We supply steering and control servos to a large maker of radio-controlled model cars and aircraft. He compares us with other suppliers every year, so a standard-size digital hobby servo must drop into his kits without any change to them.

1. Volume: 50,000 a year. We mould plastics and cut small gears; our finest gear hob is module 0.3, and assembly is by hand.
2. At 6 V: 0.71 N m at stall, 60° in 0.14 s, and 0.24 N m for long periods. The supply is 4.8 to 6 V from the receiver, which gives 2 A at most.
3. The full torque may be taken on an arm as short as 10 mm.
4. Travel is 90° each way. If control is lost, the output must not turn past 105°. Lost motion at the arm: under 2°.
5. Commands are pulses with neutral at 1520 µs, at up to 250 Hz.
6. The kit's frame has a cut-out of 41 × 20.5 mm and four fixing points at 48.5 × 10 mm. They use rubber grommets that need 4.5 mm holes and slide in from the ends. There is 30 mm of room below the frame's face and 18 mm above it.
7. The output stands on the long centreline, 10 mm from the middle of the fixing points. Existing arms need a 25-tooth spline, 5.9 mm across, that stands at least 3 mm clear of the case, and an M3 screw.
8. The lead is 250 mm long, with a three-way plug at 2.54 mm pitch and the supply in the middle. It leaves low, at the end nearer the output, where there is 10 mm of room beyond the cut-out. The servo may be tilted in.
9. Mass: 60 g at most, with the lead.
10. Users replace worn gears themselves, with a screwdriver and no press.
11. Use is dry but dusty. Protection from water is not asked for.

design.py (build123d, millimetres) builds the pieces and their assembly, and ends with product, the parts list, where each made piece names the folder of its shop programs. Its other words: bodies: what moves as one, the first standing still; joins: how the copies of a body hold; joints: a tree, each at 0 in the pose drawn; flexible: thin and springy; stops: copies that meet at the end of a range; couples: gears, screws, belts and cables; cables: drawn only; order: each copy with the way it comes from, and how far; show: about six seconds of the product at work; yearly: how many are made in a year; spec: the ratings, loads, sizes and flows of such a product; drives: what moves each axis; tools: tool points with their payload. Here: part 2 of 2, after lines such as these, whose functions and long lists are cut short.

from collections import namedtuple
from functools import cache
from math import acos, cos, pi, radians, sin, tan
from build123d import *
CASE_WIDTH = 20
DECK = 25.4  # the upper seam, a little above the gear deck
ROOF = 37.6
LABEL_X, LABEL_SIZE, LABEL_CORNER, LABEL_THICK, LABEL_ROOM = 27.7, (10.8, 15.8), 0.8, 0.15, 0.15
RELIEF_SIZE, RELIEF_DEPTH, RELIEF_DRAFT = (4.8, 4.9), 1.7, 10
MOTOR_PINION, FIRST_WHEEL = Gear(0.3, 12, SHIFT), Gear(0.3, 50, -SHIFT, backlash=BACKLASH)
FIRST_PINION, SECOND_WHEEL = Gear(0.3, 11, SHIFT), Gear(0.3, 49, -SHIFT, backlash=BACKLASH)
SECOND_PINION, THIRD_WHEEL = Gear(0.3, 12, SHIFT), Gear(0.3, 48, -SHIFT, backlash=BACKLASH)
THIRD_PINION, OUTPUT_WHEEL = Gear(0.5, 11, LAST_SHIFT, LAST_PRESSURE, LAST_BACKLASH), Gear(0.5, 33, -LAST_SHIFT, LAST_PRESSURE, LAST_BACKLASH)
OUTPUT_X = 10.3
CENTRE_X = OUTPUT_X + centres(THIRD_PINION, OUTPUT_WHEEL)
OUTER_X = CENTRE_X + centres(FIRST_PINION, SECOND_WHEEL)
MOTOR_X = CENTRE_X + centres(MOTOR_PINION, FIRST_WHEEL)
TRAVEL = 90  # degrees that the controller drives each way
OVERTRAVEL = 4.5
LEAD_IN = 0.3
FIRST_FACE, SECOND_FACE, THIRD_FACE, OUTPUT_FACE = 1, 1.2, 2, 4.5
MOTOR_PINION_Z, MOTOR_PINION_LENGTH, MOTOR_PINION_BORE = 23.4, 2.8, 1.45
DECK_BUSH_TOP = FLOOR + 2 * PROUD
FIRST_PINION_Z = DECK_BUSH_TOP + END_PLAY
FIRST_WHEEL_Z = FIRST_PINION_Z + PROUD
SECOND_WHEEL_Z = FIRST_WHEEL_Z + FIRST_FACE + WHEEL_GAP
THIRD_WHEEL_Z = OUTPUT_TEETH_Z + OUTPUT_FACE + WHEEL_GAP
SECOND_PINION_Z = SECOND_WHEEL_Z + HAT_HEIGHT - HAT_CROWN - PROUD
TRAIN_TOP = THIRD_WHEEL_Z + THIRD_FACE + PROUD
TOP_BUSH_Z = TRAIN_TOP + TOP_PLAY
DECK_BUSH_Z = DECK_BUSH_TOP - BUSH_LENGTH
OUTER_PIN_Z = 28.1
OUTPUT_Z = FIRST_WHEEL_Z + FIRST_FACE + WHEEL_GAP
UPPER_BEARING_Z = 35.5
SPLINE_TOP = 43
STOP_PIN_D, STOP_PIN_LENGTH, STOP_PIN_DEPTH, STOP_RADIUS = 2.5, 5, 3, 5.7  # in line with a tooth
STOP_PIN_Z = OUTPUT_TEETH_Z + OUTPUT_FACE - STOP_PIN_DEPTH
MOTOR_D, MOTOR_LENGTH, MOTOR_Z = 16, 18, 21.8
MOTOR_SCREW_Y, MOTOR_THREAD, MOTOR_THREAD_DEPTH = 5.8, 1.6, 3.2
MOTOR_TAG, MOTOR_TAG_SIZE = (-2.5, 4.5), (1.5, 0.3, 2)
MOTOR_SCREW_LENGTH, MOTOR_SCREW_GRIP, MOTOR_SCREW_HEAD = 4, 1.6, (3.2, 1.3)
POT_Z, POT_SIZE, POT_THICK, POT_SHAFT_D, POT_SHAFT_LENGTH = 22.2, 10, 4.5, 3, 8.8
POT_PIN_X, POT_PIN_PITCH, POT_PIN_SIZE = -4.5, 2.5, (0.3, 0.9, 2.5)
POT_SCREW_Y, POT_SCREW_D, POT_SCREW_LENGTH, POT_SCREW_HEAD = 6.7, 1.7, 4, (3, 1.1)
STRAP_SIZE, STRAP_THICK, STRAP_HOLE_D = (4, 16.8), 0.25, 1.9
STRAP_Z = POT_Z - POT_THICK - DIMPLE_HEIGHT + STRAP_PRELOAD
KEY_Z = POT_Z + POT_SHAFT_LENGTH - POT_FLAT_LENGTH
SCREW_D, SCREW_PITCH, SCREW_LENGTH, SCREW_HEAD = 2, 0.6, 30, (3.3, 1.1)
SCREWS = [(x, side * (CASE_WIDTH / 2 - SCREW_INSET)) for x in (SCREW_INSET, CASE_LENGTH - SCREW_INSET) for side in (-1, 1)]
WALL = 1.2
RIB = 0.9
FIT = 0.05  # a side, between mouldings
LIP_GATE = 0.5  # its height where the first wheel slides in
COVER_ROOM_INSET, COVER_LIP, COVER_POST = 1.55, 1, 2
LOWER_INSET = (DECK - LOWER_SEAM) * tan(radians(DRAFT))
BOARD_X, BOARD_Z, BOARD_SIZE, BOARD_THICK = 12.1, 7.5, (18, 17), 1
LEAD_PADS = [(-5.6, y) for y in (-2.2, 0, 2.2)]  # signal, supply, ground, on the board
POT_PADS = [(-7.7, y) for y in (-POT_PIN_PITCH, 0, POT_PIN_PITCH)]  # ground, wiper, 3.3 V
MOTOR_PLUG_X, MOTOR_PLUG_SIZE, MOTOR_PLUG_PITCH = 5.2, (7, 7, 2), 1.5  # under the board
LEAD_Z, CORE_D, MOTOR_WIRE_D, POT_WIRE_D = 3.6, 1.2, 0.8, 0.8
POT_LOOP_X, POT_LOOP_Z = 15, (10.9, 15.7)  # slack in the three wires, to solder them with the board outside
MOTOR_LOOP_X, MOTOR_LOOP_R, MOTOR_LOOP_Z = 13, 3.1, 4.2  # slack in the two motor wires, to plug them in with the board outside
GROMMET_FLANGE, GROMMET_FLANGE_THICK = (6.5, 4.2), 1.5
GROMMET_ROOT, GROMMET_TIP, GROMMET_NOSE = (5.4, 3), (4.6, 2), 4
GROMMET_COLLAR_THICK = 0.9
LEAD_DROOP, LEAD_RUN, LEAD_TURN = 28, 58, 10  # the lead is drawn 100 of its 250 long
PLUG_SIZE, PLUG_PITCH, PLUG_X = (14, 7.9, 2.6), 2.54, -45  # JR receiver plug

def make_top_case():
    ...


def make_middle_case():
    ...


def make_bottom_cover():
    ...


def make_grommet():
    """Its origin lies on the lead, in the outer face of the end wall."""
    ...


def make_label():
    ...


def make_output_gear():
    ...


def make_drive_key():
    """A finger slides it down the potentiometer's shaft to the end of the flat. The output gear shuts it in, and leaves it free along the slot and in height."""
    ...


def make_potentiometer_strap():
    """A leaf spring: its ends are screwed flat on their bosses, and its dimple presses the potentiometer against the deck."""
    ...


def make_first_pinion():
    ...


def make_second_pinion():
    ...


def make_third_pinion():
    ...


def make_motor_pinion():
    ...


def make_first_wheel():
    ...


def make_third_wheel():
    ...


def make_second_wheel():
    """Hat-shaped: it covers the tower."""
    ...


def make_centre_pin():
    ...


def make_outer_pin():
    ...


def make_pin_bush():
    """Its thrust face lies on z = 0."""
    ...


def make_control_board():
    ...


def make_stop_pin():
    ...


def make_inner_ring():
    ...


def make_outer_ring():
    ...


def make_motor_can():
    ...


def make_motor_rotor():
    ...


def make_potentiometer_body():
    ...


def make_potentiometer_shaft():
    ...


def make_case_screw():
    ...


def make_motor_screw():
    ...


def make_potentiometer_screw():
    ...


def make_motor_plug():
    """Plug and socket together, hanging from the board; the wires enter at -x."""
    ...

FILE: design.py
def make_plug():
    """A shell that two bevels key; the lead enters at x = 0. Its three crimped sockets are left out"""
    length, width, height = PLUG_SIZE
    with BuildPart() as plug:
        Box(length, width, height, align=(Align.MIN, Align.CENTER, Align.MIN))
        chamfer(plug.edges().filter_by(Axis.X).group_by(Axis.Z)[-1], 2 * LEAD_IN)
        for y in (-PLUG_PITCH, 0, PLUG_PITCH):
            with Locations((0, y, height / 2)):
                Box(2 * CORE_D, CORE_D + LEAD_IN, CORE_D + LEAD_IN, mode=Mode.SUBTRACT)  # wire entry
            with Locations((length, y, height / 2)):
                Box(length, RIB, RIB, mode=Mode.SUBTRACT)  # takes a pin of 0.64 square
            with Locations((length * 2 / 3, y, height)):
                Box(length / 5, WALL, RIB, mode=Mode.SUBTRACT)  # window of the contact's latch
    return plug.part


# ================================================================ assembly
def meshed(angle, gear, mate):
    """The turn at which mate meshes with gear, which stands at angle, on the line of shafts; both have even counts of teeth, or both odd."""
    return -angle * gear.teeth / mate.teeth + (180 / mate.teeth if mate.teeth % 2 == 0 else 0)


OUTPUT_TURN = 180  # at neutral the stop pin points to the lead end
THIRD_TURN = meshed(OUTPUT_TURN, OUTPUT_WHEEL, THIRD_PINION)
SECOND_TURN = meshed(THIRD_TURN, THIRD_WHEEL, SECOND_PINION)
FIRST_TURN = meshed(SECOND_TURN, SECOND_WHEEL, FIRST_PINION)
MOTOR_TURN = meshed(FIRST_TURN, FIRST_WHEEL, MOTOR_PINION)
UPSIDE_DOWN = (180, 0, 0)

if __name__ == "__main__":
    bush, inner_ring, outer_ring = make_pin_bush(), make_inner_ring(), make_outer_ring()
    case_screw, motor_screw, potentiometer_screw = make_case_screw(), make_motor_screw(), make_potentiometer_screw()
    assembly = Compound(children=[
        Location((0, 0, 0)) * make_middle_case(),  # Middle case-1
        Location((0, 0, 0)) * make_top_case(),  # Top case-1
        Location((0, 0, 0)) * make_bottom_cover(),  # Bottom cover-1
        *[Location((x, y, RELIEF_DEPTH), UPSIDE_DOWN) * case_screw for x, y in SCREWS],  # Case screw
        Location((LABEL_X, 0, ROOF - LABEL_THICK)) * make_label(),  # Label-1
        Location((LOWER_INSET, 0, LEAD_Z)) * make_grommet(),  # Grommet-1
        Location((PLUG_X, 2 * LEAD_TURN, 0)) * make_plug(),  # Plug-1
        Location((OUTPUT_X, 0, OUTPUT_Z), (0, 0, OUTPUT_TURN)) * make_output_gear(),  # Output gear-1
        Location((OUTPUT_X, 0, KEY_Z), (0, 0, OUTPUT_TURN)) * make_drive_key(),  # Drive key-1
        Location((OUTPUT_X - STOP_RADIUS, 0, STOP_PIN_Z)) * make_stop_pin(),  # Stop pin-1
        *[Location((OUTPUT_X, 0, z)) * inner_ring for z in (OUTPUT_Z, UPPER_BEARING_Z)],  # Bearing inner ring
        *[Location((OUTPUT_X, 0, z)) * outer_ring for z in (OUTPUT_Z, UPPER_BEARING_Z)],  # Bearing outer ring
        Location((CENTRE_X, 0, DECK_BUSH_TOP), UPSIDE_DOWN) * bush,  # Pin bush-1
        *[Location((x, 0, TOP_BUSH_Z)) * bush for x in (CENTRE_X, OUTER_X)],  # Pin bush
        Location((CENTRE_X, 0, DECK_BUSH_Z)) * make_centre_pin(),  # Centre pin-1
        Location((OUTER_X, 0, OUTER_PIN_Z)) * make_outer_pin(),  # Outer pin-1
        Location((CENTRE_X, 0, FIRST_WHEEL_Z), (0, 0, FIRST_TURN)) * make_first_wheel(),  # First wheel-1
        Location((CENTRE_X, 0, FIRST_PINION_Z), (0, 0, FIRST_TURN)) * make_first_pinion(),  # First pinion-1
        Location((OUTER_X, 0, SECOND_WHEEL_Z), (0, 0, SECOND_TURN)) * make_second_wheel(),  # Second wheel-1
        Location((OUTER_X, 0, SECOND_PINION_Z), (0, 0, SECOND_TURN)) * make_second_pinion(),  # Second pinion-1
        Location((CENTRE_X, 0, THIRD_WHEEL_Z + THIRD_FACE), (180, 0, -THIRD_TURN)) * make_third_wheel(),  # Third wheel-1
        Location((CENTRE_X, 0, TRAIN_TOP), (180, 0, -THIRD_TURN)) * make_third_pinion(),  # Third pinion-1
        Location((MOTOR_X, 0, MOTOR_Z)) * make_motor_can(),  # Motor can-1
        Location((MOTOR_X, 0, MOTOR_Z)) * make_motor_rotor(),  # Motor rotor-1
        Location((MOTOR_X, 0, MOTOR_PINION_Z), (0, 0, MOTOR_TURN)) * make_motor_pinion(),  # Motor pinion-1
        *[Location((MOTOR_X, side * MOTOR_SCREW_Y, MOTOR_Z + MOTOR_SCREW_GRIP)) * motor_screw for side in (-1, 1)],  # Motor screw
        Location((OUTPUT_X, 0, POT_Z)) * make_potentiometer_body(),  # Potentiometer body-1
        Location((OUTPUT_X, 0, POT_Z), (0, 0, OUTPUT_TURN)) * make_potentiometer_shaft(),  # Potentiometer shaft-1
        Location((OUTPUT_X, 0, STRAP_Z - STRAP_THICK)) * make_potentiometer_strap(),  # Potentiometer strap-1
        *[Location((OUTPUT_X, side * POT_SCREW_Y, STRAP_Z - STRAP_THICK), UPSIDE_DOWN) * potentiometer_screw for side in (-1, 1)],  # Potentiometer screw
        Location((BOARD_X, 0, BOARD_Z)) * make_control_board(),  # Control board-1
        Location((BOARD_X + MOTOR_PLUG_X, 0, BOARD_Z)) * make_motor_plug(),  # Motor plug-1
    ])


# ================================================================ product
UP, DOWN, OUT, IN = [0, 0, 1], [0, 0, -1], [-1, 0, 0], [1, 0, 0]
BEARING = "ball bearing MR106, 6 x 10 x 2.5"
MOTOR = "brushed DC motor 16 x 18, iron core, 6 V, 23800 rpm, stall 4.4 mN m at 1.98 A, knurled shaft 1.5"
POTENTIOMETER = "rotary potentiometer 10 mm, 5k linear over 220 degrees, flatted shaft 3"
STALL_TORQUE, SPEED = 0.71, 430  # N m and degrees a second, at 6 V


def wire(d, colour, *points):
    return {"d": d, "finish": f"{colour} plastic", "through": [["case", list(at), way] for at, way in points]}


def lead_core(k, colour):
    """From its pad down through the grommet, along the floor and into the plug; k is -1, 0 or 1."""
    (pad_x, pad_y), y, floor, turn = LEAD_PADS[k + 1], k * CORE_D, CORE_D / 2, LEAD_TURN - k * CORE_D
    inside, outside = COVER_ROOM_INSET + GROMMET_COLLAR_THICK, LOWER_INSET - GROMMET_FLANGE_THICK - GROMMET_NOSE
    return wire(CORE_D, colour, ((BOARD_X + pad_x, pad_y, BOARD_Z), DOWN), ((inside, y, LEAD_Z), OUT), ((outside, y, LEAD_Z), OUT),
                ((-LEAD_DROOP, y, floor), OUT), ((-LEAD_RUN, y, floor), OUT), ((-LEAD_RUN - turn, LEAD_TURN, floor), [0, 1, 0]),
                ((-LEAD_RUN, LEAD_TURN + turn, floor), IN), ((PLUG_X + CORE_D, 2 * LEAD_TURN - k * PLUG_PITCH, PLUG_SIZE[2] / 2), IN))


def motor_wire(side, colour):
    """From the plug, round under the board, and back to the tag on the same side."""
    y, turn, r = side * MOTOR_PLUG_PITCH / 2, MOTOR_LOOP_X, MOTOR_LOOP_R
    start, high, middle = BOARD_X + MOTOR_PLUG_X - MOTOR_PLUG_SIZE[0] / 2 + MOTOR_WIRE_D, BOARD_Z - MOTOR_PLUG_SIZE[2] / 2, MOTOR_LOOP_Z
    tag_x, low = MOTOR_X + MOTOR_TAG[0] - MOTOR_TAG_SIZE[0] / 2, MOTOR_Z - MOTOR_LENGTH - MOTOR_TAG_SIZE[2] * 2 / 3
    return wire(MOTOR_WIRE_D, colour, ((start, y, high), OUT), ((turn, y, high), OUT),
                ((turn - r, y + side * r, (high + middle) / 2), [0, side, (middle - high) / (2 * r)]), ((turn, y + 2 * side * r, middle), IN), ((tag_x, side * MOTOR_TAG[1], low), IN))


def pot_wire(k, colour):
    pad_x, y = POT_PADS[k + 1]
    x, top, (low, high) = BOARD_X + pad_x, BOARD_Z + BOARD_THICK, POT_LOOP_Z
    return wire(POT_WIRE_D, colour, ((x, y, top), UP), ((x + low - top, y, low), IN), ((POT_LOOP_X, y, low), IN),
                ((POT_LOOP_X + (high - low) / 2, y, (low + high) / 2), UP), ((POT_LOOP_X, y, high), OUT), ((OUTPUT_X + POT_PIN_X + POT_PIN_SIZE[0] / 2, y, high), OUT))


def hinge(name, x, z, **more):
    return {"name": name, "type": "hinge", "on": "case", "moves": name, "at": [x, 0, z], "axis": UP, **more}


def formed_thread(d, length):
    return [{"male": True, "d": d, "pitch": -SCREW_PITCH, "from": [0, 0, 0], "to": [0, 0, -length]}]


product = {
    "name": "Standard-size digital hobby servo",
    "yearly": 50000,
    "pieces": {
        "Top case": {"folder": "top_case", "material": "PA6-GF30", "finish": "black plastic"},
        "Middle case": {"folder": "middle_case", "material": "PA6-GF30", "finish": "black plastic"},
        "Bottom cover": {"folder": "bottom_cover", "material": "PA6-GF30", "finish": "black plastic"},
        "Grommet": {"folder": "grommet", "material": "TPE", "finish": "black rubber"},
        "Label": {"folder": "label", "material": "PET", "finish": "#f08a24 plastic"},
        "Output gear": {"folder": "output_gear", "material": "brass C360", "finish": "brass"},
        "Drive key": {"folder": "drive_key", "material": "PA6", "finish": "white plastic"},
        "Potentiometer strap": {"folder": "potentiometer_strap", "material": "stainless spring steel 301", "finish": "steel", "flexible": True},
        "Motor pinion": {"folder": "motor_pinion", "material": "brass C360", "finish": "brass"},
        "First wheel": {"folder": "first_wheel", "material": "aluminium 7075-T6", "finish": "aluminium"},
        "First pinion": {"folder": "first_pinion", "material": "alloy steel 42CrMo4", "finish": "steel"},
        "Second wheel": {"folder": "second_wheel", "material": "brass C360", "finish": "brass"},
        "Second pinion": {"folder": "second_pinion", "material": "alloy steel 42CrMo4", "finish": "steel"},
        "Third wheel": {"folder": "third_wheel", "material": "alloy steel 42CrMo4", "finish": "steel"},
        "Third pinion": {"folder": "third_pinion", "material": "alloy steel 42CrMo4", "finish": "steel"},
        "Centre pin": {"folder": "centre_pin", "material": "bearing steel 100Cr6", "finish": "steel"},
        "Outer pin": {"folder": "outer_pin", "material": "bearing steel 100Cr6", "finish": "steel"},
        "Pin bush": {"folder": "pin_bush", "material": "brass C360", "finish": "brass"},
        "Control board": {"folder": "control_board", "material": "FR4", "finish": "green plastic"},
        "Stop pin": {"bought": "grooved pin 2.5 x 5, half length, DIN 1472", "material": "steel", "finish": "steel", "grams": 0.19},
        "Motor screw": {"bought": "ISO7045 M1.6x4"},
        "Case screw": {"bought": "thread-forming pan head screw 2 x 30, cross recess", "material": "steel", "finish": "zinc steel", "grams": 0.6, "threads": formed_thread(SCREW_D, SCREW_LENGTH)},
        "Potentiometer screw": {"bought": "thread-forming pan head screw 1.7 x 4, cross recess", "material": "steel", "finish": "zinc steel", "grams": 0.1, "threads": formed_thread(POT_SCREW_D, POT_SCREW_LENGTH)},
        "Bearing inner ring": {"bought": BEARING, "material": "bearing steel", "finish": "steel", "grams": 0.25},
        "Bearing outer ring": {"bought": BEARING, "material": "bearing steel", "finish": "steel", "grams": 0.3},
        "Motor can": {"bought": MOTOR, "material": "steel", "finish": "zinc steel", "grams": 12,
                      "threads": [{"male": False, "d": MOTOR_THREAD, "pitch": 0.35, "from": [0, side * MOTOR_SCREW_Y, 0], "to": [0, side * MOTOR_SCREW_Y, -MOTOR_THREAD_DEPTH]} for side in (-1, 1)]},
        "Motor rotor": {"bought": MOTOR, "material": "steel", "finish": "steel", "grams": 4},
        "Potentiometer body": {"bought": POTENTIOMETER, "material": "PBT-GF30", "finish": "dark green plastic", "grams": 1.2},
        "Potentiometer shaft": {"bought": POTENTIOMETER, "material": "steel", "finish": "steel", "grams": 0.5},
        "Plug": {"bought": "JR servo plug, 3 crimp sockets at 2.54 mm, 3 A", "material": "PBT-GF30", "finish": "black plastic", "grams": 0.5},
        "Motor plug": {"bought": "flat board plug with socket, 2 ways at 1.5 mm, 2 mm high, 3 A", "material": "PBT-GF30", "finish": "white plastic", "grams": 0.15},
    },
    "bodies": {
        "case": ["Middle case-1"],
        "output": ["Output gear-1", "Drive key-1", "Stop pin-1", "Potentiometer shaft-1", "Bearing outer ring-1", "Bearing inner ring-2"],
        "third gear": ["Third wheel-1", "Third pinion-1"],
        "second gear": ["Second wheel-1", "Second pinion-1"],
        "first gear": ["First wheel-1", "First pinion-1"],
        "rotor": ["Motor rotor-1", "Motor pinion-1"],
    },
    "joins": [
        ["First pinion-1", "First wheel-1", "press"], ["Second pinion-1", "Second wheel-1", "press"], ["Third pinion-1", "Third wheel-1", "press"],
        ["Motor pinion-1", "Motor rotor-1", "press"],  # on a knurl that is drawn smooth
        ["Stop pin-1", "Output gear-1", "press"],
        ["Bearing inner ring-1", "Middle case-1", "press"], ["Bearing outer ring-2", "Top case-1", "press"], ["Outer pin-1", "Middle case-1", "press"],
        ["Pin bush-1", "Middle case-1", "press"], ["Pin bush-2", "Top case-1", "press"], ["Pin bush-3", "Top case-1", "press"],  # on knurls that are drawn smooth
        ["Label-1", "Top case-1", "glue"],
        ["Motor plug-1", "Control board-1", "glue"],  # its socket is soldered on
    ],
    "joints": [
        hinge("output", OUTPUT_X, UPPER_BEARING_Z, range=[-TRAVEL, TRAVEL]),
        hinge("third gear", CENTRE_X, THIRD_WHEEL_Z),
        hinge("second gear", OUTER_X, THIRD_WHEEL_Z),
        hinge("first gear", CENTRE_X, FIRST_WHEEL_Z),
        hinge("rotor", MOTOR_X, MOTOR_Z),
    ],
    "stops": [{"joint": "output", "at": side * (TRAVEL + OVERTRAVEL), "between": ["Stop pin-1", "Top case-1"]} for side in (-1, 1)],
    "couples": [
        {"follows": "third gear", "drive": "output", "ratio": -OUTPUT_WHEEL.teeth / THIRD_PINION.teeth, "between": ["Third pinion-1", "Output gear-1"]},
        {"follows": "second gear", "drive": "third gear", "ratio": -THIRD_WHEEL.teeth / SECOND_PINION.teeth, "between": ["Second pinion-1", "Third wheel-1"]},
        {"follows": "first gear", "drive": "second gear", "ratio": -SECOND_WHEEL.teeth / FIRST_PINION.teeth, "between": ["First pinion-1", "Second wheel-1"]},
        {"follows": "rotor", "drive": "first gear", "ratio": -FIRST_WHEEL.teeth / MOTOR_PINION.teeth, "between": ["Motor pinion-1", "First wheel-1"]},
    ],
    "drives": [{"joint": "output", "by": ["Motor can-1", "Motor rotor-1"], "rated": 0.24, "peak": STALL_TORQUE, "speed": SPEED, "brake": False}],
    "tools": [{"on": "Output gear-1", "at": [OUTPUT_X, 0, SPLINE_TOP], "payload_kg": 2.4}],  # its true load is a torque: this weight on the user's arm of 10, shaft level
    # Rails: 4.8 to 6 V, 1.9 A at stall, from the receiver by the plug (3 A) and the lead (26 AWG; red plus, brown ground) to J1;
    #        3.3 V, 10 mA, from the regulator U2 for the controller U1 and the potentiometer.
    # Motor: H-bridge Q1, Q2, Q5, Q6 (10 A), by the red and the black wire from the motor plug J2 to its two tags.
    # Potentiometer: three wires from J3 (3.3 V, wiper to U1's converter, ground).
    # Command: pulses of 1520 us at neutral, up to 250 Hz, by the orange core to U1.
    # U1 takes its program (position loop, limits of travel, soft start, braking before a reversal, cut-back at a lasting stall) through four pads; the program is left out
    # There is no brake and no stop button: it stops when its supply is taken away.
    "cables": [
        lead_core(-1, "orange"), lead_core(0, "red"), lead_core(1, "#3a2622"),
        motor_wire(-1, "red"), motor_wire(1, "black"),
        pot_wire(-1, "black"), pot_wire(0, "white"), pot_wire(1, "red"),
    ],
    # Each compound gear's bore is sized again after its pinion is pressed in. All teeth and both pins are greased as they go in.
    # Motor and potentiometer go in with their wires on; while the board lies outside, the potentiometer's are soldered to it and the motor's plugged in.
    "order": [
        {"put": ["Middle case-1"]},
        {"put": ["Pin bush-1", "Outer pin-1"], "from": UP, "travel": 10},
        {"group": "first gear", "steps": [{"put": ["First wheel-1"]}, {"put": ["First pinion-1"], "from": UP, "travel": 5}]},
        {"put": ["@first gear"], "path": [[0, 0, DECK + LIP_GATE + FIT - FIRST_PINION_Z], [0, -CASE_WIDTH, 0]]},
        {"put": ["Centre pin-1"], "from": UP, "travel": 15},  # a push fit, so that the first gear can be changed
        {"group": "motor", "steps": [{"put": ["Motor can-1", "Motor rotor-1"]}, {"put": ["Motor pinion-1"], "from": UP, "travel": 5}]},
        {"put": ["@motor"], "from": DOWN, "travel": 25},
        {"put": ["Motor screw-1", "Motor screw-2"], "from": UP, "travel": 18},  # with thread locker
        {"put": ["Potentiometer body-1", "Potentiometer shaft-1"], "from": DOWN, "travel": 28},
        {"put": ["Potentiometer strap-1"], "from": DOWN, "travel": 15},
        {"put": ["Potentiometer screw-1", "Potentiometer screw-2"], "from": DOWN, "travel": 20},
        {"group": "second gear", "steps": [{"put": ["Second wheel-1"]}, {"put": ["Second pinion-1"], "from": UP, "travel": 5}]},
        {"put": ["@second gear"], "from": UP, "travel": 12},
        {"put": ["Bearing inner ring-1", "Bearing outer ring-1"], "from": UP, "travel": 12},  # pushed by its inner ring
        {"put": ["Drive key-1"], "from": UP, "travel": 8},  # in full view; its long arm toward -y marks mid-travel
        {"group": "output", "steps": [{"put": ["Output gear-1"]}, {"put": ["Stop pin-1"], "from": UP, "travel": 14}]},
        {"put": ["@output"], "from": UP, "travel": 12},
        {"group": "third gear", "steps": [{"put": ["Third wheel-1"]}, {"put": ["Third pinion-1"], "from": DOWN, "travel": 5}]},
        {"put": ["@third gear"], "from": UP, "travel": 16},
        {"group": "top", "steps": [{"put": ["Top case-1"]}, {"put": ["Pin bush-2", "Pin bush-3"], "from": DOWN, "travel": 12},
                                   {"put": ["Bearing inner ring-2", "Bearing outer ring-2"], "from": DOWN, "travel": 14}]},  # pressed by its outer ring
        {"put": ["@top"], "from": UP, "travel": 20},
        {"group": "board", "steps": [{"put": ["Control board-1"]}, {"put": ["Motor plug-1"], "from": DOWN, "travel": 5}]},
        {"put": ["@board"], "from": DOWN, "travel": 8},
        {"put": ["Grommet-1"], "from": DOWN, "travel": 5},
        {"put": ["Bottom cover-1"], "from": DOWN, "travel": 8},
        {"put": [f"Case screw-{k + 1}" for k in range(len(SCREWS))], "from": DOWN, "travel": 33},
        {"put": ["Label-1"], "from": UP, "travel": 8},
        {"put": ["Plug-1"], "from": IN, "travel": 5},  # crimped to the lead before that is threaded and soldered; it stands last here
    ],
    "show": [
        {"move": {"output": TRAVEL / 2}, "seconds": 1}, {"move": {"output": -TRAVEL / 2}, "seconds": 1.2},
        {"move": {"output": TRAVEL}, "seconds": 1.4}, {"move": {"output": -TRAVEL}, "seconds": 1.6}, {"move": {"output": 0}, "seconds": 1},
    ],
    "spec": {
        "grams": 49, "volts": 6, "watts": 11.5,
        "loads": [{"joint": "output", "newton_metres": STALL_TORQUE}],
    },
}
